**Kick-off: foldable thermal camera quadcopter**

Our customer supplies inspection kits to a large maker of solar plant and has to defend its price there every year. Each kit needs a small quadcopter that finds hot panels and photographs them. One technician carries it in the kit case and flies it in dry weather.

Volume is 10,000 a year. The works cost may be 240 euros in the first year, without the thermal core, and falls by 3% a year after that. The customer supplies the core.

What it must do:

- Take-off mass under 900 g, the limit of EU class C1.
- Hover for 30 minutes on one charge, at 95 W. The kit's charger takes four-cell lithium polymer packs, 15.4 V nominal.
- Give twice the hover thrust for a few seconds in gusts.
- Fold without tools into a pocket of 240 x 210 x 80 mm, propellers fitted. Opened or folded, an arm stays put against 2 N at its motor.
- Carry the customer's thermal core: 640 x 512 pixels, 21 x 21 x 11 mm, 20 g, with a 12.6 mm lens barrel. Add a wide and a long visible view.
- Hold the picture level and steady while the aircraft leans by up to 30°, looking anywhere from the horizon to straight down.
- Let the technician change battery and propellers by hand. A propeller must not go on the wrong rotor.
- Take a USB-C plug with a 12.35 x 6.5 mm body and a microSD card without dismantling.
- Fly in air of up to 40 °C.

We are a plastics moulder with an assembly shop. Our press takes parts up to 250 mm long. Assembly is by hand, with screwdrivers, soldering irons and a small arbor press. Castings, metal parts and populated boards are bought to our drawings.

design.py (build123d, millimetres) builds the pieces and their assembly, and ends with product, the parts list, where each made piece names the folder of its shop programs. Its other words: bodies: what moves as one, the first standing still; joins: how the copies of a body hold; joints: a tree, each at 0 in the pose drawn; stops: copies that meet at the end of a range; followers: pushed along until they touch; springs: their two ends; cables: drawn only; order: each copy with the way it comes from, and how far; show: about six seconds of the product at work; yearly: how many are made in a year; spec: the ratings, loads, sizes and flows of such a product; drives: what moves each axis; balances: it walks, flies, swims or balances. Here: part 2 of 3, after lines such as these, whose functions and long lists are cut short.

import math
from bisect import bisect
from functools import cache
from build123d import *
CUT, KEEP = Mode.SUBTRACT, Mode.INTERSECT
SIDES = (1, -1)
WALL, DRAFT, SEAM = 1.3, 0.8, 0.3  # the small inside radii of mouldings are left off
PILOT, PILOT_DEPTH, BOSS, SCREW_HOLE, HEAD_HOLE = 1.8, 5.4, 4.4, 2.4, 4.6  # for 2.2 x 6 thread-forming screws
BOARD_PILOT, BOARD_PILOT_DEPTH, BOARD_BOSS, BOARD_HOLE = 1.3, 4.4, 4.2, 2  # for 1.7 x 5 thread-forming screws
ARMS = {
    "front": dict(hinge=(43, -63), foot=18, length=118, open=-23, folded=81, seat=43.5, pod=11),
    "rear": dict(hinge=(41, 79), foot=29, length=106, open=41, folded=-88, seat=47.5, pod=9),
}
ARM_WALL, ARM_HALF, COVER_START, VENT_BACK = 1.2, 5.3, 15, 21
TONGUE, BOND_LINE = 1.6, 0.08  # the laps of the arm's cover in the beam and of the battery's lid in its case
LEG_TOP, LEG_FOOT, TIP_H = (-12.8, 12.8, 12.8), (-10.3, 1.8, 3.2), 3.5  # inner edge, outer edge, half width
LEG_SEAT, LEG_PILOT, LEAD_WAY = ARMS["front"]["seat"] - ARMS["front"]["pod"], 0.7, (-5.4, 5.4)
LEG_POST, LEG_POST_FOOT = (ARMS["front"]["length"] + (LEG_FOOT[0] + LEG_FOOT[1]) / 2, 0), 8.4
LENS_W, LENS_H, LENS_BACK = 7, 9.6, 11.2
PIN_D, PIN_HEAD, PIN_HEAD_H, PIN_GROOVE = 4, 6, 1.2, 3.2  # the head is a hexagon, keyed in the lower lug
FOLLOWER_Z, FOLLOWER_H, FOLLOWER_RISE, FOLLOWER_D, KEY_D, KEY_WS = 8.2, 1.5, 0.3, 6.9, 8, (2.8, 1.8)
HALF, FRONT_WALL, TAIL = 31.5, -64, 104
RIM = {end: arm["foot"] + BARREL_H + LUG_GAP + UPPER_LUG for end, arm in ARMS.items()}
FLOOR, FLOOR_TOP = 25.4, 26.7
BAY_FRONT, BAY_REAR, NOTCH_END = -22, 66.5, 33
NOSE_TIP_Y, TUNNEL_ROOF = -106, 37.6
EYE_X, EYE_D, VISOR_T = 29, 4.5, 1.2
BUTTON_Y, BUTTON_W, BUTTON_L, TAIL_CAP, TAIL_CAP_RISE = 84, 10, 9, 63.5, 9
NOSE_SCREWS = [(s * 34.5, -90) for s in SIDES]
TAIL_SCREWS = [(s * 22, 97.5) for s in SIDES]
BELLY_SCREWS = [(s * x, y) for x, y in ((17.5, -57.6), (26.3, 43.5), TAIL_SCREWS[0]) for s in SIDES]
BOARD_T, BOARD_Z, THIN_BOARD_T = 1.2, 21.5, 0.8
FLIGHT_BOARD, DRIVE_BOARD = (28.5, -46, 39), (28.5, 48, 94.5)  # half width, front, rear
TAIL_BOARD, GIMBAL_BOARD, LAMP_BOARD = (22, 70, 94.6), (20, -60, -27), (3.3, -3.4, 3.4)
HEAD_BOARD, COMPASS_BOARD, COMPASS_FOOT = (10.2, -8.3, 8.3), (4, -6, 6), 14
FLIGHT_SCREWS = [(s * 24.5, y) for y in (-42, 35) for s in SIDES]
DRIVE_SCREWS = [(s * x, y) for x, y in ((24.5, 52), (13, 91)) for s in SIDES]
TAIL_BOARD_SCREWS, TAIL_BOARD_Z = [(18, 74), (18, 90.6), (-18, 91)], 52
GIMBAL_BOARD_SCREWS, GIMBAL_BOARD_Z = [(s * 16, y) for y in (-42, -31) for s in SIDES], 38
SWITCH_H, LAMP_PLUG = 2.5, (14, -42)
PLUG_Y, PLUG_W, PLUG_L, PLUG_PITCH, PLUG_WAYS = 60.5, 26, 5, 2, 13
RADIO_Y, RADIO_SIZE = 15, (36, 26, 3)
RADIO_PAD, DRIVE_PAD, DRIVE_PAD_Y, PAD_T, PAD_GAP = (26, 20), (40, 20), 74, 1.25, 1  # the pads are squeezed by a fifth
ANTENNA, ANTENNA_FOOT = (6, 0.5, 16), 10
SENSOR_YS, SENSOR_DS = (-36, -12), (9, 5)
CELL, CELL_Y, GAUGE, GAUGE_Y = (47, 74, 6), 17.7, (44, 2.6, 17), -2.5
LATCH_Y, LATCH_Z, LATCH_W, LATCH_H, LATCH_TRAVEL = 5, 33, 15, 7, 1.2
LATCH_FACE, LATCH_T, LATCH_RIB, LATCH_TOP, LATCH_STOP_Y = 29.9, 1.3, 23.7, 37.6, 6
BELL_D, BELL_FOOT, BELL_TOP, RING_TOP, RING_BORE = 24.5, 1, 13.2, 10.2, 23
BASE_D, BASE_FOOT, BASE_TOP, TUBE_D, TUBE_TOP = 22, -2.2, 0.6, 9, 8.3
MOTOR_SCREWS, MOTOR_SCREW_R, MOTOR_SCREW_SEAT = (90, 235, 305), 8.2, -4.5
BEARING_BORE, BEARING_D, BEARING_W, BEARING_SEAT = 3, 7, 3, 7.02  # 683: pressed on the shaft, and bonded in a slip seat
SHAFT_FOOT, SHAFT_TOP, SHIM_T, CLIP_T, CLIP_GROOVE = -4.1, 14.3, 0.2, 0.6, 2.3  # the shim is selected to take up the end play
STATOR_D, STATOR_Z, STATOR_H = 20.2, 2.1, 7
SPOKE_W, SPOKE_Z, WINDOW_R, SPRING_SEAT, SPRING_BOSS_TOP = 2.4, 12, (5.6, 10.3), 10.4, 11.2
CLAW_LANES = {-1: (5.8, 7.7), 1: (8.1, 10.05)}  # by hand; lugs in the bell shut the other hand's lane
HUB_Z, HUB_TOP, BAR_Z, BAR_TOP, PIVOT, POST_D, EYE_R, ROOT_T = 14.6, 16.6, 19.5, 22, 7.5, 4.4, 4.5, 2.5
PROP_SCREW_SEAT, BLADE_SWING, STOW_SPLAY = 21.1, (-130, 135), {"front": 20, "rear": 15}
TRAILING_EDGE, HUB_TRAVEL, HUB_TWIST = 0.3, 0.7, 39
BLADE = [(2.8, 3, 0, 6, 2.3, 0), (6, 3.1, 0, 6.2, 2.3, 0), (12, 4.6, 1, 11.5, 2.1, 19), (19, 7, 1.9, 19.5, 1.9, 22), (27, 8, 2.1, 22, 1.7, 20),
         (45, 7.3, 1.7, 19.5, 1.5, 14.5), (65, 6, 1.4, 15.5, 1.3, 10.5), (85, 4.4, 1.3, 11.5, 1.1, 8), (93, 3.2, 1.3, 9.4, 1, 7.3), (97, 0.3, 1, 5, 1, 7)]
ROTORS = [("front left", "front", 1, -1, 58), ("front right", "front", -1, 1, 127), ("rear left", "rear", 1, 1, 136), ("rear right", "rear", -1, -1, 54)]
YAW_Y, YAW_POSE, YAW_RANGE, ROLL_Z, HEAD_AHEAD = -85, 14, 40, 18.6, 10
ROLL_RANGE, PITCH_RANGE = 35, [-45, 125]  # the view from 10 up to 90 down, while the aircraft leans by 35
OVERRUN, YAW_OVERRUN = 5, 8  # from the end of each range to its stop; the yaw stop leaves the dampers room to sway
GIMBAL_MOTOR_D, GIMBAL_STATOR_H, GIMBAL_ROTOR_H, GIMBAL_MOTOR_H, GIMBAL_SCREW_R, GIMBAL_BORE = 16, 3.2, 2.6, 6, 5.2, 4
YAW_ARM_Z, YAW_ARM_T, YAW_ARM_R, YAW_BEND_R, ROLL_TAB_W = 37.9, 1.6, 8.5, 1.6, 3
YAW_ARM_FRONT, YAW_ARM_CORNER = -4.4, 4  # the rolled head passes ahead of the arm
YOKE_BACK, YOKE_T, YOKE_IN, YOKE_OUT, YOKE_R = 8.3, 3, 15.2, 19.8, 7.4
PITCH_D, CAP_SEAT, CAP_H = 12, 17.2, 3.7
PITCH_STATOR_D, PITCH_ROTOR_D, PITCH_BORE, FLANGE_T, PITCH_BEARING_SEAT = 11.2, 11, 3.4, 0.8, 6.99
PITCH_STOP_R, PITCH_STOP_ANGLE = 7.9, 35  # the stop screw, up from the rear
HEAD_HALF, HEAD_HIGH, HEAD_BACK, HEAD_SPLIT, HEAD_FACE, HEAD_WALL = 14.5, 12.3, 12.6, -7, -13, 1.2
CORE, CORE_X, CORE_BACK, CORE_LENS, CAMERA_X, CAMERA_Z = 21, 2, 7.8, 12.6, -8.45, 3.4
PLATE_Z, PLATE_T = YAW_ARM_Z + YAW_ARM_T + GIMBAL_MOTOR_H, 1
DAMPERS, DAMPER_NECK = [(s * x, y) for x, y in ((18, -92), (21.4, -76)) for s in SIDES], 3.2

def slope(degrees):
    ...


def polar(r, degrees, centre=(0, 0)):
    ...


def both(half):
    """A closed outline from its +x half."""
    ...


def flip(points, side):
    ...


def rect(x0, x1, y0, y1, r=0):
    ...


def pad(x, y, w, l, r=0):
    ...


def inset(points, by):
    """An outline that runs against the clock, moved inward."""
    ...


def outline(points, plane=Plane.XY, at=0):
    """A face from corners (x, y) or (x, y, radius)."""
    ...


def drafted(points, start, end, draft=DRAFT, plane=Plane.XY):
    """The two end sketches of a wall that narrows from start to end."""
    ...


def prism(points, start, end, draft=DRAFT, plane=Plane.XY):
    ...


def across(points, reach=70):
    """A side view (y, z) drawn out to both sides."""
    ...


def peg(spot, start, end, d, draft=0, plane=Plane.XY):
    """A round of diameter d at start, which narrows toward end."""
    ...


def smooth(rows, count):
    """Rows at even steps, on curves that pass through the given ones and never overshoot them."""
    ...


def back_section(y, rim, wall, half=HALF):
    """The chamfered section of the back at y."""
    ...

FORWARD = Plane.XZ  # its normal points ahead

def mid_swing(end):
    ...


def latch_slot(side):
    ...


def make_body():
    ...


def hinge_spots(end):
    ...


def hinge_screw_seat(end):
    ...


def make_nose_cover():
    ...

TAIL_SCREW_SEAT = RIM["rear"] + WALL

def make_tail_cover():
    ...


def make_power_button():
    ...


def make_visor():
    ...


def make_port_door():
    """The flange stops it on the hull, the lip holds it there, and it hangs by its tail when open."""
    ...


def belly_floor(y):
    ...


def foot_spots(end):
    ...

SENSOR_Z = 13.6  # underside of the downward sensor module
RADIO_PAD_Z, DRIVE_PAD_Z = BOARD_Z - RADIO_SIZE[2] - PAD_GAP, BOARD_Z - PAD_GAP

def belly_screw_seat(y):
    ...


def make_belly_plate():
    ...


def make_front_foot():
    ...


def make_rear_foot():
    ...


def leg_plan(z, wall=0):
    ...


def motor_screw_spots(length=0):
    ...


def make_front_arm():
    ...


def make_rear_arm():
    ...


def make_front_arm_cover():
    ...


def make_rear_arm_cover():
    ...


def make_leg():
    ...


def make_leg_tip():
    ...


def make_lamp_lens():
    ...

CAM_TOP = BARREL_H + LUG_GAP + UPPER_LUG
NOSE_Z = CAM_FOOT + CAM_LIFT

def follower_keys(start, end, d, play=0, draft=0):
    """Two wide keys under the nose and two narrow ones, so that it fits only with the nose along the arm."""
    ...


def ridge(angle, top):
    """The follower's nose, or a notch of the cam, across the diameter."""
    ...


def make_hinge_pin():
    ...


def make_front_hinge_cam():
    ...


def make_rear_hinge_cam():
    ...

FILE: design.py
@cache
def make_cam_follower():
    with BuildPart() as part:
        add(peg((0, 0), FOLLOWER_Z, FOLLOWER_Z + FOLLOWER_H, FOLLOWER_D))
        add(follower_keys(FOLLOWER_Z, FOLLOWER_Z + FOLLOWER_H, KEY_D))
        add(ridge(0, NOSE_Z) & peg((0, 0), 0, 20, KEY_D))
        add(peg((0, 0), 0, 20, PIN_D + 0.2), mode=CUT)
    return part.part


# Coil springs: outside, wire, active coils, free length, fitted length
SPRINGS = {
    "hinge": (6.8, 1.1, 2.5, 8.8, FOLLOWER_Z - ARM_WALL),
    "propeller": (6.6, 0.6, 2, 6.8, HUB_Z - SPRING_SEAT),  # 6.8 N
    "latch": (3.6, 0.45, 5, 7.6, 5.6),  # 4.6 N at rest, 6.4 N as the hook lets go
}


def coil(kind):
    outside, wire, _, _, fitted = SPRINGS[kind]
    with BuildPart() as part:
        with BuildSketch():
            Circle(outside / 2)
            Circle(outside / 2 - wire, mode=CUT)
        extrude(amount=fitted)
    return part.part


def make_hinge_spring():
    return coil("hinge")


def make_propeller_spring():
    return coil("propeller")


def make_latch_spring():
    return coil("latch")


# ---------------------------------------------------------------- rotor motor (z from its seat)
BEARING_ZS = (BASE_FOOT, TUBE_TOP - BEARING_W)
BASE_BORE, WIRE_HOLE, WIRE_HOLE_D = 6, (-8, 0), 3
BELL_BORE, SPIGOT_Z = BEARING_BORE - 0.03, RING_TOP - 0.9
GROOVE_TOP = BASE_FOOT - SHIM_T
GROOVE_FOOT, SHAFT_LEAD, SEAT_LEAD, SPIGOT_D = GROOVE_TOP - CLIP_T - 0.05, 0.3, 0.3, RING_BORE - 0.04


def turned(profile):
    return outline(profile, Plane.XZ)


@cache
def make_motor_base():
    seat, bore, lead = BEARING_SEAT / 2, BASE_BORE / 2, SEAT_LEAD
    with BuildPart() as part:
        revolve(turned([(seat + lead, BASE_FOOT), (BASE_D / 2 - 0.1, BASE_FOOT), (BASE_D / 2, BASE_TOP), (5.6, BASE_TOP), (5.5, STATOR_Z), (TUBE_D / 2, STATOR_Z),
                        (TUBE_D / 2, TUBE_TOP - 0.3), (TUBE_D / 2 - 0.3, TUBE_TOP), (seat + lead, TUBE_TOP), (seat, TUBE_TOP - lead), (seat, BEARING_ZS[1]), (bore, BEARING_ZS[1]),
                        (bore, BASE_FOOT + BEARING_W), (seat, BASE_FOOT + BEARING_W), (seat, BASE_FOOT + lead)]))
        add([peg(p, BASE_FOOT, BASE_TOP, 2) for p in motor_screw_spots()] + [peg(WIRE_HOLE, BASE_FOOT, BASE_TOP, WIRE_HOLE_D)], mode=CUT)
    return part.part


def bell_cap(hand):
    (hub, rim), r, lane = WINDOW_R, BELL_D / 2, CLAW_LANES[hand]
    grip = SPRINGS["propeller"][0] / 2 - SPRINGS["propeller"][1] + 0.04  # the boss holds the spring by its end coil
    with BuildPart() as part:
        revolve(turned([(BELL_BORE / 2, TUBE_TOP), (2.1, TUBE_TOP), (2.2, 9.3), (hub - 0.3, 9.45), (hub, SPOKE_Z), (rim, SPOKE_Z), (rim + 0.2, SPIGOT_Z), (SPIGOT_D / 2, SPIGOT_Z),
                        (SPIGOT_D / 2, RING_TOP), (r, RING_TOP), (r, BELL_TOP - 0.7), (r - 0.7, BELL_TOP), (4.5, BELL_TOP), (4.25, SPRING_SEAT), (grip, SPRING_SEAT),
                        (grip, SPRING_BOSS_TOP - 0.25), (grip - 0.2, SPRING_BOSS_TOP), (BELL_BORE / 2, SPRING_BOSS_TOP)]))
        with BuildSketch(Plane.XY.offset(SPOKE_Z)):
            Circle(rim)
            Circle(hub, mode=CUT)
            Rectangle(BELL_D, SPOKE_W, mode=CUT)
            Rectangle(SPOKE_W, BELL_D, mode=CUT)
            with PolarLocations(lane[0] - 2.3 if hand > 0 else lane[1] + 2.3, 4, 45):
                RectangleRounded(4, SPOKE_W, 0.6, mode=CUT)
        extrude(amount=2, mode=CUT)
    return part.part


@cache
def make_bell_cap_cw():
    return bell_cap(-1)


@cache
def make_bell_cap_ccw():
    return bell_cap(1)


@cache
def make_motor_shaft():  # ground to k5
    r, groove, low = BEARING_BORE / 2, CLIP_GROOVE / 2, GROOVE_FOOT
    with BuildPart() as part:
        revolve(turned([(0, SHAFT_FOOT), (r - SHAFT_LEAD, SHAFT_FOOT), (r, SHAFT_FOOT + SHAFT_LEAD), (r, low), (groove, low), (groove, GROOVE_TOP), (r, GROOVE_TOP),
                        (r, SHAFT_TOP - SHAFT_LEAD), (r - SHAFT_LEAD, SHAFT_TOP), (0, SHAFT_TOP)]))
    return part.part


def make_stator():
    with BuildPart() as part:
        with BuildSketch(Plane.XY.offset(STATOR_Z)):
            Circle(STATOR_D / 2)
            Circle(STATOR_D / 2 - 0.7, mode=CUT)
            with PolarLocations(STATOR_D / 2, 12, 15):
                Rectangle(3, 1, mode=CUT)
            Circle(5.9)
            Circle(TUBE_D / 2 + 0.02, mode=CUT)
        extrude(amount=STATOR_H)
        with Locations((0, 0, STATOR_Z + STATOR_H / 2)), PolarLocations(7.65, 12):
            Box(3.7, 2.9, STATOR_H + 2)
    return part.part


def make_magnet_ring():
    with BuildPart() as part:
        add(peg((0, 0), BELL_FOOT, RING_TOP, BELL_D))
        add(peg((0, 0), BELL_FOOT, RING_TOP, RING_BORE), mode=CUT)
        with BuildSketch(Plane.XY.offset(STATOR_Z)):
            with PolarLocations(STATOR_D / 2 + 0.85, 14):
                Rectangle(1.3, 3.8)
        extrude(amount=STATOR_H)
    return part.part


def ring(bore, outside, high):
    with BuildPart() as part:
        with BuildSketch():
            Circle(outside / 2)
            Circle(bore / 2, mode=CUT)
        extrude(amount=high)
    return part.part


def make_bearing_inner():
    return ring(BEARING_BORE, 4.3, BEARING_W)


def make_bearing_outer(flange=0):
    with BuildPart() as part:
        r = BEARING_D / 2
        revolve(turned([(2.85, 0), (r, 0), (r, BEARING_W), (2.85, BEARING_W), (2.85, BEARING_W - 0.3), (2.2, BEARING_W - 0.3), (2.2, 0.3), (2.85, 0.3)]))
        if flange:
            add(Pos(0, 0, BEARING_W - FLANGE_T) * ring(BEARING_D - 0.5, flange, FLANGE_T))
    return part.part


def make_shim():
    return ring(BEARING_BORE + 0.05, 4.5, SHIM_T)


def make_e_clip(groove, outside, mouth):
    with BuildPart() as part:
        with BuildSketch():
            Circle(outside / 2)
            Circle(groove / 2, mode=CUT)
            with Locations((outside / 2, 0)):
                Rectangle(outside, mouth, mode=CUT)
        extrude(amount=CLIP_T)
    return part.part


# ---------------------------------------------------------------- propeller
CLAW_T, CLAW_STEM, BARB, HUB_R = 1.1, 1.9, 0.35, 4.8
PIVOTS = [(s * PIVOT, 0) for s in SIDES]


def hub_plan(z):
    with BuildSketch(Plane.XY.offset(z)) as sketch:
        SlotCenterToCenter(2 * PIVOT, 7.8)
        with Locations((0, 0), *PIVOTS):
            Circle(HUB_R)
    return sketch.sketch


def claw_throat(hand):
    """The side of a claw that faces its spoke, from the barb's tip to the hub's plate."""
    half = SPOKE_W / 2 + 0.05
    return [(hand * t, z) for t, z in ((half + 0.9, SPOKE_Z - 0.2), (half + 0.35, SPOKE_Z + BARB), (half + 0.05, SPOKE_Z + BARB), (half + 0.05, SPOKE_Z), (-half, SPOKE_Z), (-half, HUB_Z))]


def claw_lane(hand, more=0):
    inner, outer = CLAW_LANES[hand]
    return peg((0, 0), 0, BAR_Z, 2 * (outer + more)) - peg((0, 0), 0, BAR_Z, 2 * inner)


def propeller_hub(hand):
    """Spring and thrust pull four claws against the bell's spokes, which seats the hub squarely."""
    throat, low, (_, outer) = claw_throat(hand), SPOKE_Z - CLAW_T, CLAW_LANES[hand]
    stem = throat[-1][0] - hand * CLAW_STEM
    with BuildPart() as part:
        extrude(hub_plan(HUB_Z), HUB_TOP - HUB_Z)
        add([peg(p, HUB_TOP, BAR_Z, POST_D) for p in [(0, 0), *PIVOTS]])
        add(peg((0, 0), HUB_Z, SPRING_BOSS_TOP + HUB_TRAVEL, 4.9, 1))
        # Bayonet claws and the arms that carry them
        claw = Solid.extrude(outline([(stem + hand * 0.1, low), (throat[0][0], low), *throat, (stem, HUB_Z), (stem, SPOKE_Z)], Plane.XZ), (0, 12, 0)) & claw_lane(hand)
        carrier = prism(rect(*sorted((stem, throat[-1][0])), 0, 12), HUB_Z, HUB_Z + 1.2, 0) & peg((0, 0), 0, BAR_Z, 2 * outer)
        with PolarLocations(0, 4):
            add([claw, carrier])
        add([peg(p, HUB_Z, BAR_Z, PILOT) for p in [(0, 0), *PIVOTS]], mode=CUT)
        add([peg((0, 0), SPRING_SEAT, SHAFT_TOP + HUB_TRAVEL, BEARING_BORE + 0.08), peg((0, 0), SPRING_BOSS_TOP + HUB_TRAVEL, SPRING_BOSS_TOP + HUB_TRAVEL + 0.2, BEARING_BORE + 0.4, 45)], mode=CUT)
    return part.part


@cache
def make_propeller_hub_ccw():
    return propeller_hub(1)


@cache
def make_propeller_hub_cw():
    return propeller_hub(-1)


def make_wave_washer():
    """Three waves, drawn at their free height about the gap under a blade."""
    rise, thick = (BAR_Z - ROOT_T - HUB_TOP + 0.2) / 2, 0.08
    edges = [Edge.make_spline([Vector(*polar(r, a), (rise - thick / 2) * math.cos(math.radians(3 * a)) - thick / 2) for a in range(0, 360, 15)], periodic=True) for r in (POST_D / 2 + 0.15, 3.7)]
    with BuildPart() as part:
        add(Solid.extrude(Face.make_surface_from_curves(*edges), (0, 0, thick)))
    return part.part


@cache
def make_propeller_bar():
    with BuildPart() as part:
        extrude(hub_plan(BAR_Z), BAR_TOP - BAR_Z)
        chamfer(part.faces().sort_by(Axis.Z)[-1].edges(), 0.5)
        add([peg(p, PROP_SCREW_SEAT, BAR_TOP, HEAD_HOLE) for p in [(0, 0), *PIVOTS]], mode=CUT)
        add([peg(p, BAR_Z, BAR_TOP, SCREW_HOLE) for p in [(0, 0), *PIVOTS]], mode=CUT)
    return part.part


# Part of the chord, part of the thickness. The section stays full toward its tail, so that the melt reaches the edge
AEROFOIL = [(0, 0), (0.025, 0.5), (0.1, 0.84), (0.3, 1), (0.6, 0.95), (0.9, 0.78), (1, 0)]


def camber_lines():
    """For each section of a blade, points from the leading to the trailing edge: on the camber line, and half the thickness there."""
    for x, y, z, chord, thick, pitch in smooth(BLADE, 32):
        arch, tail = chord * 0.035 * min(pitch / 7, 1), TRAILING_EDGE + max(thick - 1.9, 0) * 2
        yield [(Vector(x, y - t * chord * math.cos(math.radians(pitch)), z - t * chord * math.sin(math.radians(pitch)) + 4 * arch * t * (1 - t)), max(f * thick, t * tail) / 2) for t, f in AEROFOIL]


@cache
def make_propeller_blade_ccw():
    sections, steps = [], [math.sqrt(t) for t, _ in AEROFOIL]
    for line in camber_lines():
        top, low = ([p + Vector(0, 0, s * h) for p, h in line] for s in SIDES)
        sections.append(Face(Wire([*[Edge.make_spline(side, parameters=steps) for side in (top, low)], Edge.make_line(top[-1], low[-1])])))
    with BuildPart() as part:
        loft(sections)
        Cylinder(EYE_R, ROOT_T)
        Cylinder(POST_D / 2 + 0.08, ROOT_T, mode=CUT)
    return part.part


@cache
def make_propeller_blade_cw():
    with BuildPart() as part:
        add(mirror(make_propeller_blade_ccw(), Plane.XZ, mode=Mode.PRIVATE))
    return part.part


# ---------------------------------------------------------------- battery
CASE_FOOT, CASE_WALL = FLOOR_TOP, 1.1
CASE_FLOOR = CASE_FOOT + CASE_WALL
BATTERY_FRONT, BATTERY_REAR = BAY_FRONT + 0.1, BAY_REAR - 0.45
CASE_NARROW = HALF - WALL - 0.25


@cache
def case_skin(wall=0):
    top, low = RIM["rear"] + bool(wall), CASE_FOOT + wall
    with BuildPart() as part:
        loft(drafted(inset(rect(-HALF, HALF, BATTERY_FRONT, 60), wall), top, low), ruled=True)
        add(across([(-30, 20), (NOTCH_END - 1.35 - wall, 20), (NOTCH_END + 3.35 - wall, 50), (-30, 50)]), mode=KEEP)
        loft(drafted(inset(rect(-CASE_NARROW, CASE_NARROW, 20, BATTERY_REAR, 0.5), wall), top, low), ruled=True)
    return part.part


@cache
def lid_lap(play=0):
    """The rebate inside the case's rim, into which the lid's lip is glued."""
    rim = RIM["rear"]
    with BuildPart() as part:
        add(case_skin(CASE_WALL / 2 + play))
        add(prism(rect(-40, 40, -30, 70), rim + 0.6, rim - TONGUE + play, 0), mode=KEEP)
    return part.part


def latch_button(play=0):
    return inset(pad(LATCH_Y, LATCH_Z, LATCH_W, LATCH_H, 1.8), -play)


@cache
def make_battery_case():
    half = [(3.1, CASE_FLOOR - 0.3), (3, LATCH_Z + 1), (2, LATCH_Z + 1), (1.95, LATCH_Z - 1.95, 1.9)]
    cradle = [(LATCH_Y + y, *rest) for y, *rest in both(half)]
    with BuildPart() as part:
        add(case_skin())
        add(case_skin(CASE_WALL), mode=CUT)
        for side in SIDES:
            # Spring wall and the cradle on it
            extrude(outline(cradle, Plane.YZ, side * (LATCH_RIB + 0.8)), 0.65, dir=(side, 0, 0))
            loft(drafted(flip(rect(LATCH_RIB, LATCH_RIB + 1.1, LATCH_Y - LATCH_STOP_Y - 0.9, LATCH_Y + LATCH_STOP_Y + 0.9), side), CASE_FLOOR - 0.3, LATCH_Z + 3, 0.6), ruled=True)
            extrude(outline(latch_button(0.2), Plane.YZ, side * (HALF + 1)), 3, dir=(-side, 0, 0), mode=CUT)
            extrude(outline(latch_slot(side), at=CASE_FOOT), CASE_WALL, dir=(0, 0, 1), mode=CUT)
        extrude(outline(pad(0, PLUG_Y, PLUG_W + 0.6, PLUG_L + 0.6, 0.5), at=CASE_FOOT), CASE_WALL, dir=(0, 0, 1), mode=CUT)
        add(lid_lap(), mode=CUT)
    return part.part


@cache
def lid_skin(wall=0):
    rim = RIM["rear"]
    with BuildPart() as part:
        loft([back_section(y, rim, wall) for y in (BAY_FRONT, BAY_REAR)], ruled=True)
        # Inside, the wall follows the case's rim, so that the seam runs all round
        step, narrow = NOTCH_END + 2.55 - wall, CASE_NARROW - wall
        plan = both([(40, BATTERY_FRONT + wall), *([(40, step), (narrow, step), (narrow, BATTERY_REAR - wall)] if wall else [(40, BATTERY_REAR)])])
        loft(drafted(plan, rim - 1, 62), ruled=True, mode=KEEP)
    return part.part


@cache
def make_battery_lid():
    with BuildPart() as part:
        add(lid_skin())
        add(lid_skin(CASE_WALL), mode=CUT)
        add(lid_lap(BOND_LINE) - case_skin(CASE_WALL - 0.02))  # the lip that is glued into the case's rim
        # Ribs that locate it in the case; the long ones also guide and stop the latches
        wall, stop = case_skin() - (case_skin(CASE_WALL + 0.05) + lid_lap(BOND_LINE)), LATCH_FACE - LATCH_T - LATCH_TRAVEL
        ribs = [prism(pad(s * 26, y, 1.2, 2.2), 58, RIM["rear"] - 0.9) for s in SIDES for y in (BATTERY_FRONT + 1.5, BATTERY_REAR - 1.5)]
        for side in SIDES:
            profile = flip([(LATCH_RIB + 1.2, CASE_FLOOR + 1), (stop - 0.25, CASE_FLOOR + 1), (stop - 0.07, CASE_FLOOR + 1.6), (stop + 0.01, LATCH_TOP + 0.1), (HALF - 0.6, LATCH_TOP + 0.1), (HALF - 0.6, 58), (LATCH_RIB + 0.9, 58)], side)
            ribs += [Solid.extrude(outline(profile, Plane.XZ, -y - 1), (0, -2, 0)) & prism(pad(0, y, 70, 1.5), 58, CASE_FLOOR, 0.5) for y in (LATCH_Y - LATCH_STOP_Y, LATCH_Y + LATCH_STOP_Y)]
        add([(rib & (lid_skin(CASE_WALL / 2) + case_skin(CASE_WALL / 2))) - wall for rib in ribs])
    return part.part


@cache
def make_battery_latch():
    face, back, hook = LATCH_FACE, LATCH_FACE - LATCH_T, FLOOR - 0.25
    leg = face - 1.3
    with BuildPart() as part:
        extrude(outline(rect(LATCH_Y - LATCH_W / 2 - 1.2, LATCH_Y + LATCH_W / 2 + 1.2, CASE_FLOOR + 0.05, LATCH_TOP, 0.3), Plane.YZ, back), LATCH_T, dir=(1, 0, 0))
        extrude(outline(latch_button(), Plane.YZ, face), HALF + 0.3 - face, dir=(1, 0, 0))
        # Feet that guide it on the case's floor, hook under the bay's floor, and spring seat
        for s in SIDES:
            extrude(outline(pad(LATCH_Y + s * (LATCH_STOP_Y + 1.75), CASE_FLOOR + 0.85, 1.2, 1.6), Plane.YZ, back), 2.6, dir=(-1, 0, 0))
        side = [(leg - 1.3, hook - 2.1), (leg - 0.35, hook - 2.1), (leg + 0.9, hook - 0.2), (leg + 0.9, hook), (leg, hook), (leg, CASE_FLOOR + 0.1), (leg + 0.5, CASE_FLOOR + 0.1), (leg + 0.5, CASE_FLOOR + 2), (leg - 1.3, CASE_FLOOR + 2)]
        extrude(outline(side, Plane.XZ, -LATCH_Y + 4), 8, dir=(0, 1, 0))
        add(peg((LATCH_Y, LATCH_Z), back, LATCH_RIB + 1.05 + SPRINGS["latch"][4], 4, plane=Plane.YZ), mode=CUT)
    return part.part


def block(wide, long, high, r=0.3):
    with BuildPart() as part:
        with BuildSketch():
            RectangleRounded(wide, long, r)
        extrude(amount=high)
    return part.part


def make_cell():
    return block(*CELL, 1)


def make_protection_module():
    with BuildPart() as part:
        add(block(PLUG_W + 4, PLUG_L + 3, 6))
        with Locations((0, GAUGE_Y, 6)):
            Box(*GAUGE, align=(Align.CENTER, Align.CENTER, Align.MIN))
        Box(PLUG_W, 1.7, 9, mode=CUT)  # its sprung contacts follow the blades by 0.35 each way
    return part.part


def make_battery_plug():
    with BuildPart() as part:
        add(block(PLUG_W, PLUG_L, CASE_FLOOR - 0.3 - BOARD_Z - BOARD_T))
        with GridLocations(PLUG_PITCH, 1, PLUG_WAYS, 1):
            Box(1.3, 1, CASE_FLOOR + 4 - BOARD_Z - BOARD_T, align=(Align.CENTER, Align.CENTER, Align.MIN))
    return part.part


# ---------------------------------------------------------------- gimbal (from the yaw axis; yoke and head from the pitch axis)
ROLL_PLATE_Y = YOKE_BACK + GIMBAL_MOTOR_H
GIMBAL_SCREWS = [(s * GIMBAL_SCREW_R, 0) for s in SIDES]
LEG_HOLE_Z, GIMBAL_SCREW_HOLE = 31, 1.8
MOTOR_HOLES = [((0, 0), GIMBAL_BORE), *[(p, GIMBAL_SCREW_HOLE) for p in GIMBAL_SCREWS]]
YOKE_REAR = HEAD_AHEAD + YOKE_BACK
YOKE_SCREW_SEAT = YOKE_REAR - YAW_ARM_T
PLATE_HALF = [(DAMPERS[0][0] + 2.5, DAMPERS[0][1] - 3.3 - YAW_Y, 3.2), (DAMPERS[2][0] + 4.3, DAMPERS[2][1] + 3.3 - YAW_Y, 3.2)]
ROLL_STOP = math.radians(ROLL_RANGE + OVERRUN)
ROLL_TAB_Z, ROLL_TAB_TIP = ROLL_Z - (YOKE_R + ROLL_TAB_W / 2 * math.sin(ROLL_STOP)) / math.cos(ROLL_STOP), YOKE_BACK - 2.5


@cache
def make_gimbal_plate():
    with BuildPart() as part:
        extrude(outline(both(PLATE_HALF)), PLATE_T, dir=(0, 0, 1))
        add([peg((x, y - YAW_Y), 0, PLATE_T, DAMPER_NECK) for x, y in DAMPERS] + [peg(p, 0, PLATE_T, d) for p, d in MOTOR_HOLES], mode=CUT)
    return part.part


@cache
def make_damper():  # 30 Shore A, which tunes the gimbal to about 50 Hz
    deck, neck, top = TUNNEL_ROOF + WALL, DAMPER_NECK / 2, PLATE_Z + PLATE_T
    with BuildPart() as part:
        revolve(turned([(0, TUNNEL_ROOF - 0.8), (neck, TUNNEL_ROOF - 0.8), (neck + 0.6, TUNNEL_ROOF), (neck, TUNNEL_ROOF), (neck, deck), (2.7, deck), (2.7, deck + 1, 0.4),
                        (1.3, (deck + PLATE_Z) / 2, 2), (2.7, PLATE_Z - 1, 0.4), (2.7, PLATE_Z), (neck, PLATE_Z), (neck, top), (neck + 0.6, top), (neck, top + 0.8), (0, top + 0.8)]))
    return part.part


def leg_end(axis, tip):
    """Half of the leg's lower end, from its side to the tip of the tab. axis: where the roll axis lies."""
    way = math.copysign(1, tip - axis)
    return [(YAW_ARM_R, axis + way * (YAW_ARM_R - 0.5), 6), (ROLL_TAB_W / 2, axis + way * (YAW_ARM_R - 0.5), 0.8), (ROLL_TAB_W / 2, tip)]


@cache
def make_yaw_arm():
    """The tab under the roll motor stops the yoke's bridge both ways."""
    top, rear, low, r, outer = YAW_ARM_Z + YAW_ARM_T, ROLL_PLATE_Y + YAW_ARM_T, ROLL_TAB_Z - YAW_ARM_T, YAW_ARM_R, YAW_BEND_R + YAW_ARM_T
    with BuildPart() as part:
        add(across([(-r, YAW_ARM_Z), (ROLL_PLATE_Y, YAW_ARM_Z, YAW_BEND_R), (ROLL_PLATE_Y, ROLL_TAB_Z, YAW_BEND_R), (ROLL_TAB_TIP, ROLL_TAB_Z), (ROLL_TAB_TIP, low),
                    (rear, low, outer), (rear, top, outer), (-r, top)], r))
        extrude(outline(both([(r, YAW_ARM_FRONT, YAW_ARM_CORNER), (r, rear)])), top, dir=(0, 0, 1), mode=KEEP)
        extrude(outline(both([*leg_end(ROLL_Z, low)[::-1], (r, top)]), FORWARD, -rear), rear + r, dir=(0, -1, 0), mode=KEEP)
        for spot, d in MOTOR_HOLES:
            add(peg(spot, top, YAW_ARM_Z, d), mode=CUT)
            add(peg((spot[0], ROLL_Z), -rear, -ROLL_PLATE_Y, d, plane=FORWARD), mode=CUT)
        add(peg((0, LEG_HOLE_Z), -rear, -ROLL_PLATE_Y, GIMBAL_BORE, plane=FORWARD), mode=CUT)
    return part.part


YOKE_FRONT, YOKE_SHOULDER = YOKE_REAR - YOKE_T, YOKE_REAR - 6
YOKE_GAP = [(YOKE_IN - 0.15, YOKE_FRONT, 1), (YOKE_IN + 0.15, -9)]
CABLE_GROOVE, GROOVE_DEPTH = [(0, 0), (-2.9, 3.4), (-8, 3.4), (-11.4, 0), (-YOKE_IN - 1, 0)], 1.4  # keeps the leads clear of the head
PITCH_STOP = polar(PITCH_STOP_R, PITCH_STOP_ANGLE)
PITCH_STOP_SEAT, PITCH_STOP_L, STOP_THREAD = YOKE_OUT + 0.1, 8, 1.6


def cable_channel():
    """Along the inside of the right arm, cored from the rear. It is open, so the leads are laid in with their plugs on."""
    def run(*ends):
        return Solid.make_loft([outline(rect(-outer, -YOKE_IN + y * slope(3.5) - 0.1, -half, half), FORWARD, -y).outer_wire() for y, outer, half in ends], ruled=True)

    return run((YOKE_REAR + 1, YOKE_OUT - 1, 1.95), (PITCH_D / 2 - 1.5, YOKE_OUT - 1.2, 1.15)) + run((YOKE_REAR + 1, YOKE_OUT + 1, 2.05), (YOKE_SHOULDER + 1.2, YOKE_OUT + 0.9, 1.7))


@cache
def yoke_form():
    """The yoke without its seats and drilled holes."""
    low, rear = YOKE_R - 0.2, YOKE_REAR + 1
    with BuildPart() as part:
        extrude(outline(both([*YOKE_GAP, (YOKE_OUT - 0.15, -9), (YOKE_OUT + 0.25, YOKE_REAR, 6)]), at=-9), 18, dir=(0, 0, 1))
        add(across([(-YOKE_R, -YOKE_R + 0.1, low), (YOKE_SHOULDER, -YOKE_R - 0.2), (rear, -low), (rear, low), (YOKE_SHOULDER, YOKE_R + 0.2), (-YOKE_R, YOKE_R - 0.1, low)]), mode=KEEP)
        add([peg(p, -YOKE_SCREW_SEAT, -YOKE_FRONT + 1, 3.5, plane=FORWARD) for p in GIMBAL_SCREWS], mode=CUT)
        groove_plan = [(x, z + 1.2) for x, z in CABLE_GROOVE] + [(x, z - 1.2) for x, z in reversed(CABLE_GROOVE)]
        add(prism(groove_plan, -YOKE_FRONT + 1, -YOKE_FRONT - GROOVE_DEPTH, 2, FORWARD) & prism(rect(-YOKE_IN + 0.15, 5, 0, 20), -9, 9, 0), mode=CUT)
        add(cable_channel(), mode=CUT)
    return part.part


def cap_pocket(side):
    """Its floor stops the bearing's flange on the left, and the motor's on the right."""
    return peg((0, 0), side * (CAP_SEAT - FLANGE_T * (side < 0)), side * 40, PITCH_D, plane=Plane.YZ)


@cache
def make_yoke():
    with BuildPart() as part:
        add(yoke_form())
        # Seats of the pitch motor, the bearing and the caps, and the stop screw's thread
        add([cap_pocket(side) for side in SIDES], mode=CUT)
        add([peg((0, 0), -13, -21, PITCH_STATOR_D, plane=Plane.YZ), peg((0, 0), 13, 21, PITCH_BEARING_SEAT, plane=Plane.YZ), peg(PITCH_STOP, -13, -21, STOP_THREAD, plane=Plane.YZ)], mode=CUT)
        add([peg(p, -YOKE_REAR, -YOKE_FRONT + 1, d, plane=FORWARD) for p, d in MOTOR_HOLES], mode=CUT)
    return part.part

@cache
def make_yoke_cap():
    r, room = PITCH_D / 2 - 0.03, CAP_H - 1.2
    with BuildPart() as part:
        revolve(turned([(0, room), (r - 1.3, room), (r - 1.2, 0), (r - 0.3, 0), (r, 0.3), (r, CAP_H - 0.5), (r - 0.5, CAP_H), (0, CAP_H)]))
        loft(drafted(rect(-1.3, 1.3, 3, 7), 0, room - 0.5, 3), ruled=True, mode=CUT)  # cable notch
    return part.part


def head_plan(wall=0):
    return inset(rect(-HEAD_HALF, HEAD_HALF, -HEAD_HIGH, HEAD_HIGH, 3.2), wall)


def head_inside(wall=0):
    """The rear shell's mouth: its right side is thick, to carry the pitch motor, and leaves the leads a way beside the core."""
    return inset(rect(CORE_X - CORE / 2 - 1.9, CORE_X + CORE / 2 + 0.4, -HEAD_HIGH + HEAD_WALL, HEAD_HIGH - HEAD_WALL, 2), wall)


def head_room(more=0):
    """The room for the core, whose back seats on a ledge, and behind it the room for the board."""
    (right, _, _), (left, _, _) = head_inside(0.3 - more)[:2]
    rear = [outline(rect(right + by, left - by, -half - more, half + more, 1.2), FORWARD, -y).outer_wire() for y, half, by in ((CORE_BACK - 0.1, 9.3, 0), (HEAD_BACK - HEAD_WALL + more, 7, 0.2))]
    return prism(head_inside(-more), -HEAD_SPLIT + 0.01, -CORE_BACK - more, 1, FORWARD) + Solid.make_loft(rear, ruled=True)


def stop_groove():
    """The arc in the head's side in which the stop screw's tip runs."""
    floor, wide = -PITCH_STOP_SEAT + PITCH_STOP_L + 0.3, STOP_THREAD + 0.3
    spare = math.degrees(0.15 / PITCH_STOP_R)
    first, last = PITCH_STOP_ANGLE - PITCH_RANGE[1] - OVERRUN + spare, PITCH_STOP_ANGLE - PITCH_RANGE[0] + OVERRUN - spare
    with BuildPart() as part:
        for x, w in ((floor, wide), (-HEAD_HALF - 0.3, wide + 0.4)):
            with BuildSketch(Plane.YZ.offset(x)):
                SlotArc(Edge.make_circle(PITCH_STOP_R, start_angle=first, end_angle=last), w)
        loft(ruled=True)
    return part.part


PIVOT_FACE = CAP_SEAT + FLANGE_T - BEARING_W


@cache
def head_form():
    tail = rect(-HEAD_HALF + 0.5, HEAD_HALF - 0.5, -7.6, 7.6, 2.4)
    with BuildPart() as part:
        loft([outline(plan, FORWARD, -y) for y, plan in ((HEAD_SPLIT, head_plan()), (CORE_BACK + 0.6, head_plan(0.25)), (HEAD_BACK, tail))], ruled=True)
        add(head_room(), mode=CUT)
        # The stop's groove, and the boss that bears on the bearing's inner ring
        add(stop_groove(), mode=CUT)
        add(peg((0, 0), HEAD_HALF - 0.6, PIVOT_FACE, 5.6, 25, Plane.YZ))
    return part.part


@cache
def make_head_shell():
    with BuildPart() as part:
        add(head_form())
        # Seats of the pitch rotor and the pivot pin
        add([peg((0, 0), -16, -7, PITCH_ROTOR_D, plane=Plane.YZ), peg((0, 0), 11, 16, BEARING_BORE, plane=Plane.YZ)], mode=CUT)
    return part.part


def face_skin(wall=0):
    plans = [(head_plan(1.25 * wall), HEAD_SPLIT + 0.01 * bool(wall)), *[(head_plan(0.03), HEAD_SPLIT - 0.6)] * (not wall), (inset(rect(-13.5, 13.5, -7.8, 7.8, 2.2), 0.85 * wall), HEAD_FACE + wall)]
    return Solid.make_loft([outline(plan, FORWARD, -y).outer_wire() for plan, y in plans], ruled=True)


@cache
def make_head_face():
    with BuildPart() as part:
        add(face_skin())
        add(face_skin(HEAD_WALL), mode=CUT)
        loft(drafted(pad(CAMERA_X, 0, 7.2, 14.2, 1.4), -HEAD_FACE, -HEAD_FACE + 0.6, 10, FORWARD), ruled=True)
        # The lip that pilots it in the shell, open beside the cameras
        with BuildPart():
            add([prism(head_inside(0.06), -HEAD_SPLIT, -HEAD_SPLIT - 1.5, 3, FORWARD), prism(head_inside(0.06), -HEAD_SPLIT, -HEAD_FACE, 0, FORWARD) & face_skin(HEAD_WALL / 2)])
            add([prism(plan, -HEAD_SPLIT - 1.6, -HEAD_FACE, 3, FORWARD) for plan in (head_inside(1.25), pad(-HEAD_HALF, 0, 14, 17))], mode=CUT)
        add(peg((CORE_X, 0), -HEAD_FACE + 1, -HEAD_FACE - 1.5, CORE_LENS + 0.5, 3, FORWARD), mode=CUT)
        add([peg((CAMERA_X, s * CAMERA_Z), -HEAD_FACE + 1, -HEAD_FACE - 1.5, d + 0.3, 3, FORWARD) for s, d in ((1, 3.6), (-1, 4.4))], mode=CUT)
    return part.part


CORE_FRONT, CAMERA_DEPTH = CORE_BACK - 11, 4.7


def make_thermal_core():
    with BuildPart() as part:
        extrude(outline(pad(CORE_X, 0, CORE, CORE, 2), FORWARD, -CORE_BACK), CORE_BACK - CORE_FRONT, dir=(0, -1, 0))
        add(peg((CORE_X, 0), -CORE_FRONT, -HEAD_FACE - 0.3, CORE_LENS, plane=FORWARD))
        add(peg((CORE_X, 0), -HEAD_FACE - 0.3, -HEAD_FACE - 2.3, CORE_LENS - 1.4, 40, FORWARD), mode=CUT)
        with Locations((CORE_X, HEAD_FACE + 9, 0)):
            add(Solid.make_sphere(7.6) & peg((0, 0), 6.6, 8, 8, plane=FORWARD))
    return part.part


def camera(lens, size, deep, reach, barrel=0):
    """A camera module: its seat on z = 0, the lens toward +z. barrel: the length of the lens barrel behind the seat."""
    with BuildPart() as part:
        with BuildSketch(Plane.XY.offset(-barrel)):
            RectangleRounded(*size, 0.5)
        extrude(amount=barrel - deep)
        if barrel:
            add(peg((0, 0), 0, -barrel, 5.6))
        add(peg((0, 0), 0, reach, lens))
        add(peg((0, 0), reach, reach - 0.4, lens - 0.8, 45), mode=CUT)
    return part.part


def make_wide_camera():
    return camera(3.6, (8, 7), CAMERA_DEPTH, 1.7, 2.3)


def make_tele_camera():
    return camera(4.4, (7.5, 6.5), CAMERA_DEPTH, 1.7, 2.3)


def make_obstacle_camera():
    return camera(EYE_D, (7, 7), 4, 1.4 + VISOR_T)


def make_gimbal_stator():
    with BuildPart() as part:
        add(peg((0, 0), GIMBAL_MOTOR_H, GIMBAL_MOTOR_H - GIMBAL_STATOR_H, GIMBAL_MOTOR_D))
        add(peg((0, 0), GIMBAL_MOTOR_H, 0.3, 6))
        add([peg((0, 0), 0, GIMBAL_MOTOR_H, GIMBAL_BORE), *[peg(p, GIMBAL_MOTOR_H, GIMBAL_MOTOR_H - GIMBAL_STATOR_H, 1.6) for p in GIMBAL_SCREWS]], mode=CUT)
    return part.part


def make_gimbal_rotor():
    with BuildPart() as part:
        add(ring(6.06, GIMBAL_MOTOR_D, GIMBAL_ROTOR_H))
        add([peg(p, 0, GIMBAL_ROTOR_H, 1.6) for p in GIMBAL_SCREWS], mode=CUT)
    return part.part


def make_pitch_stator():
    with BuildPart() as part:
        add([peg((0, 0), -CAP_SEAT, end, d, plane=Plane.YZ) for end, d in ((FLANGE_T - CAP_SEAT, PITCH_D - 0.2), (-YOKE_IN, PITCH_STATOR_D - 0.04), (-11, 7))])
        add(peg((0, 0), -20, -9, PITCH_BORE, plane=Plane.YZ), mode=CUT)
    return part.part


def make_pitch_rotor():
    with BuildPart() as part:
        add(peg((0, 0), -YOKE_IN + 0.2, -10.6, PITCH_ROTOR_D - 0.04, plane=Plane.YZ))
        add(peg((0, 0), -20, -9, 7.06, plane=Plane.YZ), mode=CUT)
    return part.part


def make_cable_bush():
    return ring(PITCH_BORE, GIMBAL_BORE - 0.04, YAW_ARM_T)


def make_pivot_pin():
    r = BEARING_BORE / 2 - 0.01
    with BuildPart() as part:
        revolve(turned([(0, -5), (r - 0.3, -5), (r, -4.7), (r, 0), (2.15, 0), (2.15, 0.8), (0, 0.8)]))
    return part.part


# ---------------------------------------------------------------- boards, modules and screws
def board(size, screws, thick=BOARD_T, r=2):
    with BuildPart() as part:
        extrude(outline(rect(-size[0], size[0], *size[1:], r)), thick, dir=(0, 0, 1))
        for spot in screws:
            add(peg(spot, 0, thick, BOARD_HOLE), mode=CUT)
    return part.part


def make_flight_board():
    return board(FLIGHT_BOARD, FLIGHT_SCREWS)


def make_drive_board():
    return board(DRIVE_BOARD, DRIVE_SCREWS)


def make_tail_board():
    return board(TAIL_BOARD, TAIL_BOARD_SCREWS, r=5)


def make_gimbal_board():
    return board(GIMBAL_BOARD, GIMBAL_BOARD_SCREWS)


def make_lamp_board():
    return board(LAMP_BOARD, [], THIN_BOARD_T, 0.6)


def make_head_board():
    return board(HEAD_BOARD, [], THIN_BOARD_T, 1.5)


def make_compass_board():
    return board(COMPASS_BOARD, [], THIN_BOARD_T, 1)


def make_power_switch():
    with BuildPart() as part:
        add(block(3.2, 4.2, 1.6))
        add(peg((0, 0), 0, SWITCH_H, 2.2))
    return part.part


def make_radio_module():
    return block(*RADIO_SIZE, 1)


def make_radio_pad():
    return block(*RADIO_PAD, PAD_T, 1)


def make_drive_pad():
    return block(*DRIVE_PAD, PAD_T, 1)


def make_downward_sensors():
    with BuildPart() as part:
        extrude(outline(rect(-8, 8, SENSOR_YS[0] - 8, SENSOR_YS[1] + 6, 1), at=SENSOR_Z), 1.6, dir=(0, 0, 1))
        add([peg((0, y), SENSOR_Z, belly_floor(y) + 0.5, d) for y, d in zip(SENSOR_YS, SENSOR_DS)])
    return part.part


def make_antenna():
    return block(*ANTENNA, 0.2)


def screw(d, length, head, high, pointed=False, socket=0):
    """The head bears on z = 0 and the shank points down."""
    tip = [(0.2, -length), (d / 2, -length + 0.8 * d)] if pointed else [(d / 2 - 0.22, -length), (d / 2, -length + 0.22)]
    crown = [(head / 2, high - 0.2), (head / 2 - 0.15, high)] if socket else [(head / 2, high * 0.5), (head * 0.32, high)]
    with BuildPart() as part:
        revolve(turned([(0, -length), *tip, (d / 2, 0), (head / 2, 0), *crown, (0, high)]))
        with BuildSketch(Plane.XY.offset(high)):
            if socket:
                RegularPolygon(socket / 2, 6, major_radius=False)
            else:
                Rectangle(head * 0.55, d * 0.25)
                Rectangle(d * 0.25, head * 0.55)
        extrude(amount=-high * 0.55, mode=CUT)
    return part.part


def make_tapping_screw():
    return screw(2.2, 6, 4.2, 1.83, pointed=True)


def make_board_screw():
    return screw(1.7, 5, 3.2, 1.41, pointed=True)


def make_cap_screw(length):
    return screw(2, length, 3.8, 2, socket=1.5)


def make_gimbal_screw(length=4):
    return screw(1.6, length, 3.2, 1.3)


# ---------------------------------------------------------------- places
def heading(end, side, angle=None):
    angle = ARMS[end]["open"] if angle is None else angle
    return angle if side > 0 else 180 - angle


def hinge_place(end, side, angle=None):
    x, y = ARMS[end]["hinge"]
    return Pos(side * x, y) * Rot(0, 0, heading(end, side, angle))


UPSIDE_DOWN = Rot(0, 180, 0)
ARM_AT = [hinge_place(end, side) for _, end, side, _, _ in ROTORS]
BARREL_AT = [at * Pos(0, 0, ARMS[r[1]]["foot"]) for at, r in zip(ARM_AT, ROTORS)]
CAM_AT = [hinge_place(end, side, mid_swing(end)) * Pos(0, 0, ARMS[end]["foot"]) for _, end, side, _, _ in ROTORS]
MOTOR_AT = [at * Pos(ARMS[r[1]]["length"], 0, ARMS[r[1]]["seat"]) for at, r in zip(ARM_AT, ROTORS)]
ROTOR_AT = [Pos(at.position) * Rot(0, 0, r[4]) for at, r in zip(MOTOR_AT, ROTORS)]
BLADE_AT = [[at * Rot(0, 0, turn) * Pos(PIVOT, 0, BAR_Z - ROOT_T / 2) for turn in (0, 180)] for at in ROTOR_AT]
CW, CCW = ([k for k, r in enumerate(ROTORS) if r[3] == hand] for hand in (-1, 1))
MOUNT_AT = Pos(0, YAW_Y)
YAW_AT = MOUNT_AT * Rot(0, 0, YAW_POSE)
HEAD_AT = YAW_AT * Pos(0, -HEAD_AHEAD, ROLL_Z)
ROLL_MOTOR_AT = YAW_AT * Pos(0, YOKE_BACK, ROLL_Z) * Rot(-90, 0, 0)
YAW_MOTOR_Z = YAW_ARM_Z + YAW_ARM_T
AHEAD, ASIDE = Rot(90, 0, 0), Rot(0, 90, 0)
LATCH_AT = [Pos(0, LATCH_Y) * Rot(0, 0, turn) * Pos(0, -LATCH_Y) for turn in (0, 180)]
LEG_LEAN = math.degrees(math.atan((LEG_TOP[2] - LEG_FOOT[2]) / (LEG_SEAT - TIP_H)))
ANTENNA_AT = Pos(ARMS["front"]["length"] - 2.5, leg_plan(ANTENNA_FOOT, ARM_WALL + 0.28)[2][1], ANTENNA_FOOT) * Rot(-LEG_LEAN, 0, 0)
LAMP_AT = Pos(ARMS["front"]["length"] + LENS_BACK - THIN_BOARD_T, 0, ARMS["front"]["seat"] - LENS_H + 3.7) * ASIDE * Rot(0, 0, 90)
COMPASS_AT = (Pos(ARMS["front"]["length"] - 2.8, leg_plan(COMPASS_FOOT, ARM_WALL + 0.03)[0][1], COMPASS_FOOT) * Rot(LEG_LEAN, 0, 0) * Pos(0, 0, COMPASS_BOARD[2])
              * Rot(-90, 0, 0) * Rot(0, 0, 180))
HEAD_BOARD_AT = HEAD_AT * Pos(CORE_X - 0.4, CORE_BACK) * Rot(-90, 0, 0) * Rot(0, 0, 180)
BUSH_AT = [MOUNT_AT * Pos(0, 0, PLATE_Z), YAW_AT * Pos(0, 0, YAW_ARM_Z), *[YAW_AT * Pos(0, ROLL_PLATE_Y + YAW_ARM_T, z) * AHEAD for z in (LEG_HOLE_Z, ROLL_Z)],
           HEAD_AT * Pos(0, YOKE_REAR) * AHEAD]

if __name__ == "__main__":
    tapping, board_screw, gimbal_screw = make_tapping_screw(), make_board_screw(), make_gimbal_screw()
    inner, outer = make_bearing_inner(), make_bearing_outer()
    stator, magnets, shim, clip, cell = make_stator(), make_magnet_ring(), make_shim(), make_e_clip(CLIP_GROOVE, 6, 1.94), make_cell()
    hinge_clip, wave_washer = make_e_clip(PIN_GROOVE, 7, 2.7), make_wave_washer()
    motor_screw, gimbal_stator, gimbal_rotor = make_cap_screw(5), make_gimbal_stator(), make_gimbal_rotor()
    assembly = Compound(children=[
        Pos() * make_body(),  # Body-1
        Pos() * make_nose_cover(),  # Nose cover-1
        Pos() * make_tail_cover(),  # Tail cover-1
        Pos() * make_power_button(),  # Power button-1
        Pos() * make_visor(),  # Visor-1
        Pos() * make_port_door(),  # Port door-1
        Pos() * make_belly_plate(),  # Belly plate-1
        *[Pos(*p) * make_front_foot() for p in foot_spots("front")],  # Front foot
        *[Pos(*p) * make_rear_foot() for p in foot_spots("rear")],  # Rear foot
        *[at * make_front_arm() for at in ARM_AT[:2]],  # Front arm
        *[at * make_rear_arm() for at in ARM_AT[2:]],  # Rear arm
        *[at * make_front_arm_cover() for at in ARM_AT[:2]],  # Front arm cover
        *[at * make_rear_arm_cover() for at in ARM_AT[2:]],  # Rear arm cover
        *[at * make_leg() for at in ARM_AT[:2]],  # Leg
        *[at * Pos(*LEG_POST, LEG_POST_FOOT - WALL) * UPSIDE_DOWN * tapping for at in ARM_AT[:2]],  # Leg screw
        *[at * make_leg_tip() for at in ARM_AT[:2]],  # Leg tip
        *[at * make_lamp_lens() for at in ARM_AT[:2]],  # Lamp lens
        *[at * LAMP_AT * make_lamp_board() for at in ARM_AT[:2]],  # Lamp board
        *[at * ANTENNA_AT * make_antenna() for at in ARM_AT[:2]],  # Antenna
        ARM_AT[0] * COMPASS_AT * make_compass_board(),  # Compass board-1
        *[at * make_hinge_pin() for at in CAM_AT],  # Hinge pin
        *[at * make_front_hinge_cam() for at in CAM_AT[:2]],  # Front hinge cam
        *[at * make_rear_hinge_cam() for at in CAM_AT[2:]],  # Rear hinge cam
        *[at * make_cam_follower() for at in BARREL_AT],  # Cam follower
        *[at * Pos(0, 0, ARM_WALL) * make_hinge_spring() for at in BARREL_AT],  # Hinge spring
        *[at * Pos(0, 0, CAM_TOP) * hinge_clip for at in CAM_AT],  # Hinge clip
        *[Pos(*p, hinge_screw_seat("front")) * make_cap_screw(8) for p in hinge_spots("front")],  # Front hinge screw, nylon patch
        *[Pos(*p, hinge_screw_seat("rear")) * motor_screw for p in hinge_spots("rear")],  # Rear hinge screw, nylon patch
        *[at * make_motor_base() for at in MOTOR_AT],  # Motor base
        *[at * stator for at in MOTOR_AT],  # Motor stator
        *[at * Pos(0, 0, z) * outer for at in MOTOR_AT for z in BEARING_ZS],  # Motor bearing outer ring
        *[at * Pos(0, 0, z) * inner for at in ROTOR_AT for z in BEARING_ZS],  # Motor bearing inner ring
        *[at * Pos(*p, MOTOR_SCREW_SEAT) * UPSIDE_DOWN * motor_screw for at in MOTOR_AT for p in motor_screw_spots()],  # Motor screw, thread lock
        *[at * magnets for at in ROTOR_AT],  # Motor magnet ring
        *[ROTOR_AT[k] * make_bell_cap_cw() for k in CW],  # Bell cap CW
        *[ROTOR_AT[k] * make_bell_cap_ccw() for k in CCW],  # Bell cap CCW
        *[at * make_motor_shaft() for at in ROTOR_AT],  # Motor shaft
        *[at * Pos(0, 0, GROOVE_TOP) * shim for at in ROTOR_AT],  # Shim
        *[at * Pos(0, 0, GROOVE_TOP - CLIP_T) * clip for at in ROTOR_AT],  # E-clip
        *[at * Pos(0, 0, SPRING_SEAT) * make_propeller_spring() for at in ROTOR_AT],  # Propeller spring
        *[ROTOR_AT[k] * make_propeller_hub_cw() for k in CW],  # Propeller hub CW
        *[ROTOR_AT[k] * make_propeller_hub_ccw() for k in CCW],  # Propeller hub CCW
        *[at * make_propeller_blade_cw() for k in CW for at in BLADE_AT[k]],  # Propeller blade CW
        *[at * make_propeller_blade_ccw() for k in CCW for at in BLADE_AT[k]],  # Propeller blade CCW
        *[at * Pos(*p, (HUB_TOP + BAR_Z - ROOT_T) / 2) * wave_washer for at in ROTOR_AT for p in PIVOTS],  # Wave washer
        *[at * make_propeller_bar() for at in ROTOR_AT],  # Propeller bar
        *[at * Pos(*p, PROP_SCREW_SEAT) * tapping for at in ROTOR_AT for p in [(0, 0), *PIVOTS]],  # Propeller screw
        Pos() * make_battery_case(),  # Battery case-1
        Pos() * make_battery_lid(),  # Battery lid-1
        *[Pos(0, CELL_Y, CASE_FLOOR + k * CELL[2]) * cell for k in range(4)],  # Battery cell
        Pos(0, PLUG_Y, CASE_FLOOR) * make_protection_module(),  # Protection module-1
        *[at * make_battery_latch() for at in LATCH_AT],  # Battery latch
        *[at * Pos(LATCH_RIB + 1.05, LATCH_Y, LATCH_Z) * ASIDE * make_latch_spring() for at in LATCH_AT],  # Latch spring
        Pos(0, 0, BOARD_Z) * make_drive_board(),  # Drive board-1
        Pos(0, PLUG_Y, BOARD_Z + BOARD_T) * make_battery_plug(),  # Battery plug-1
        Pos(0, 0, BOARD_Z + BOARD_T) * UPSIDE_DOWN * make_flight_board(),  # Flight board-1
        Pos(0, RADIO_Y, BOARD_Z) * UPSIDE_DOWN * make_radio_module(),  # Radio module-1
        Pos(0, RADIO_Y, RADIO_PAD_Z) * make_radio_pad(),  # Radio thermal pad-1
        Pos(0, DRIVE_PAD_Y, DRIVE_PAD_Z) * make_drive_pad(),  # Drive thermal pad-1
        Pos() * make_downward_sensors(),  # Downward sensors-1
        Pos(0, 0, TAIL_BOARD_Z) * make_tail_board(),  # Tail board-1
        Pos(0, BUTTON_Y, TAIL_BOARD_Z + BOARD_T) * make_power_switch(),  # Power switch-1
        Pos(0, 0, GIMBAL_BOARD_Z) * make_gimbal_board(),  # Gimbal board-1
        *[Pos(s * EYE_X, NOSE_TIP_Y + 1.4, RIM["front"]) * AHEAD * make_obstacle_camera() for s in SIDES],  # Obstacle camera
        *[Pos(*p, BOARD_Z) * UPSIDE_DOWN * board_screw for p in FLIGHT_SCREWS + DRIVE_SCREWS],  # Board screw
        *[Pos(*p, TAIL_BOARD_Z) * UPSIDE_DOWN * board_screw for p in TAIL_BOARD_SCREWS],  # Board screw
        *[Pos(*p, GIMBAL_BOARD_Z + BOARD_T) * board_screw for p in GIMBAL_BOARD_SCREWS],  # Board screw
        *[Pos(*p, RIM["front"] - WALL) * UPSIDE_DOWN * tapping for p in NOSE_SCREWS],  # Cover screw
        *[Pos(*p, TAIL_SCREW_SEAT) * tapping for p in TAIL_SCREWS],  # Cover screw
        *[Pos(*p, belly_screw_seat(p[1])) * UPSIDE_DOWN * tapping for p in BELLY_SCREWS],  # Belly screw
        MOUNT_AT * Pos(0, 0, PLATE_Z) * make_gimbal_plate(),  # Gimbal plate-1
        *[Pos(*p) * make_damper() for p in DAMPERS],  # Damper
        MOUNT_AT * Pos(0, 0, YAW_MOTOR_Z) * gimbal_stator,  # Yaw motor stator-1
        YAW_AT * Pos(0, 0, YAW_MOTOR_Z) * gimbal_rotor,  # Yaw motor rotor-1
        YAW_AT * make_yaw_arm(),  # Yaw arm-1
        ROLL_MOTOR_AT * gimbal_stator,  # Roll motor stator-1
        ROLL_MOTOR_AT * gimbal_rotor,  # Roll motor rotor-1
        HEAD_AT * make_yoke(),  # Yoke-1
        *[MOUNT_AT * Pos(*p, PLATE_Z + PLATE_T) * gimbal_screw for p in GIMBAL_SCREWS],  # Gimbal screw, thread lock
        *[YAW_AT * Pos(*p, YAW_ARM_Z) * UPSIDE_DOWN * gimbal_screw for p in GIMBAL_SCREWS],  # Gimbal screw, thread lock
        *[ROLL_MOTOR_AT * Pos(*p, GIMBAL_MOTOR_H + YAW_ARM_T) * gimbal_screw for p in GIMBAL_SCREWS],  # Gimbal screw, thread lock
        *[ROLL_MOTOR_AT * Pos(*p, -YAW_ARM_T) * UPSIDE_DOWN * gimbal_screw for p in GIMBAL_SCREWS],  # Gimbal screw, thread lock
        *[at * make_cable_bush() for at in BUSH_AT],  # Cable bush
        HEAD_AT * make_pitch_stator(),  # Pitch motor stator-1
        HEAD_AT * make_pitch_rotor(),  # Pitch motor rotor-1
        HEAD_AT * Pos(PIVOT_FACE, 0) * ASIDE * make_bearing_outer(flange=8.1),  # Pitch bearing outer ring-1
        HEAD_AT * Pos(PIVOT_FACE, 0) * ASIDE * inner,  # Pitch bearing inner ring-1
        HEAD_AT * Pos(PIVOT_FACE + BEARING_W, 0) * ASIDE * make_pivot_pin(),  # Pivot pin-1
        HEAD_AT * Pos(-PITCH_STOP_SEAT, *PITCH_STOP) * Rot(0, -90, 0) * make_gimbal_screw(PITCH_STOP_L),  # Pitch stop screw, thread lock-1
        *[HEAD_AT * Rot(0, s * 90, 0) * Pos(0, 0, CAP_SEAT) * make_yoke_cap() for s in SIDES],  # Yoke cap
        HEAD_AT * make_head_shell(),  # Head shell-1
        HEAD_AT * make_head_face(),  # Head face-1
        HEAD_AT * make_thermal_core(),  # Thermal core-1
        HEAD_AT * Pos(CAMERA_X, HEAD_FACE + HEAD_WALL, CAMERA_Z) * AHEAD * make_wide_camera(),  # Wide camera-1
        HEAD_AT * Pos(CAMERA_X, HEAD_FACE + HEAD_WALL, -CAMERA_Z) * AHEAD * make_tele_camera(),  # Tele camera-1
        HEAD_BOARD_AT * make_head_board(),  # Head board-1
    ])


# ---------------------------------------------------------------- product
WHITE, GREY, DARK, CAST = "#f2f2f2 plastic", "#a9a9ab plastic", "#77787a plastic", "#8e8f92 paint"


def made(name, material, finish, **more):
    return {name: dict(folder=name.lower().replace(" ", "_"), material=material, finish=finish, **more)}


def bought(name, what, grams=None, finish=None, material=None, **more):
    return {name: {k: v for k, v in dict(bought=what, grams=grams, finish=finish, material=material, **more).items() if v}}


def tapped(spots, d, pitch, start, end):
    return [{"male": False, "d": d, "pitch": pitch, "from": [*p, start], "to": [*p, end]} for p in spots]


def copies(name, numbers):
    return [f"{name}-{n}" for n in numbers]


def spot(at, x=0, y=0, z=0):
    return [round(v, 3) for v in (at * Pos(x, y, z)).position]


def way(at, x=0, y=0, z=0):
    return [round(v, 5) for v in (at * Pos(x, y, z)).position - at.position]


GIMBAL_MOTOR = "brushless gimbal motor 16 x 6, hollow shaft, with ball bearings and magnetic encoder, 5 V 1 A"
PITCH_MOTOR = "flanged brushless gimbal motor 12 x 7, hollow shaft, with ball bearings and magnetic encoder, 5 V 1 A"
ROTOR_MOTOR = "frameless brushless outrunner motor 2007, 12 slots, 14 poles, 900 rpm/V, 15.4 V 8 A"
PIECES = {
    **made("Body", "PC-ABS", WHITE), **made("Nose cover", "PC-ABS", WHITE), **made("Tail cover", "PC-ABS", WHITE),
    **made("Power button", "silicone", WHITE), **made("Visor", "PC", "#18181a plastic"), **made("Port door", "TPE", WHITE),
    **made("Belly plate", "aluminium A380", CAST), **made("Front foot", "TPE", GREY), **made("Rear foot", "TPE", GREY),
    **made("Front arm", "PA6-GF30", WHITE), **made("Rear arm", "PA6-GF30", WHITE),
    **made("Front arm cover", "PA6-GF30", WHITE), **made("Rear arm cover", "PA6-GF30", WHITE),
    **made("Leg", "PA6-GF30", WHITE), **made("Leg tip", "TPE", GREY), **made("Lamp lens", "PC", "#f0601e plastic"),
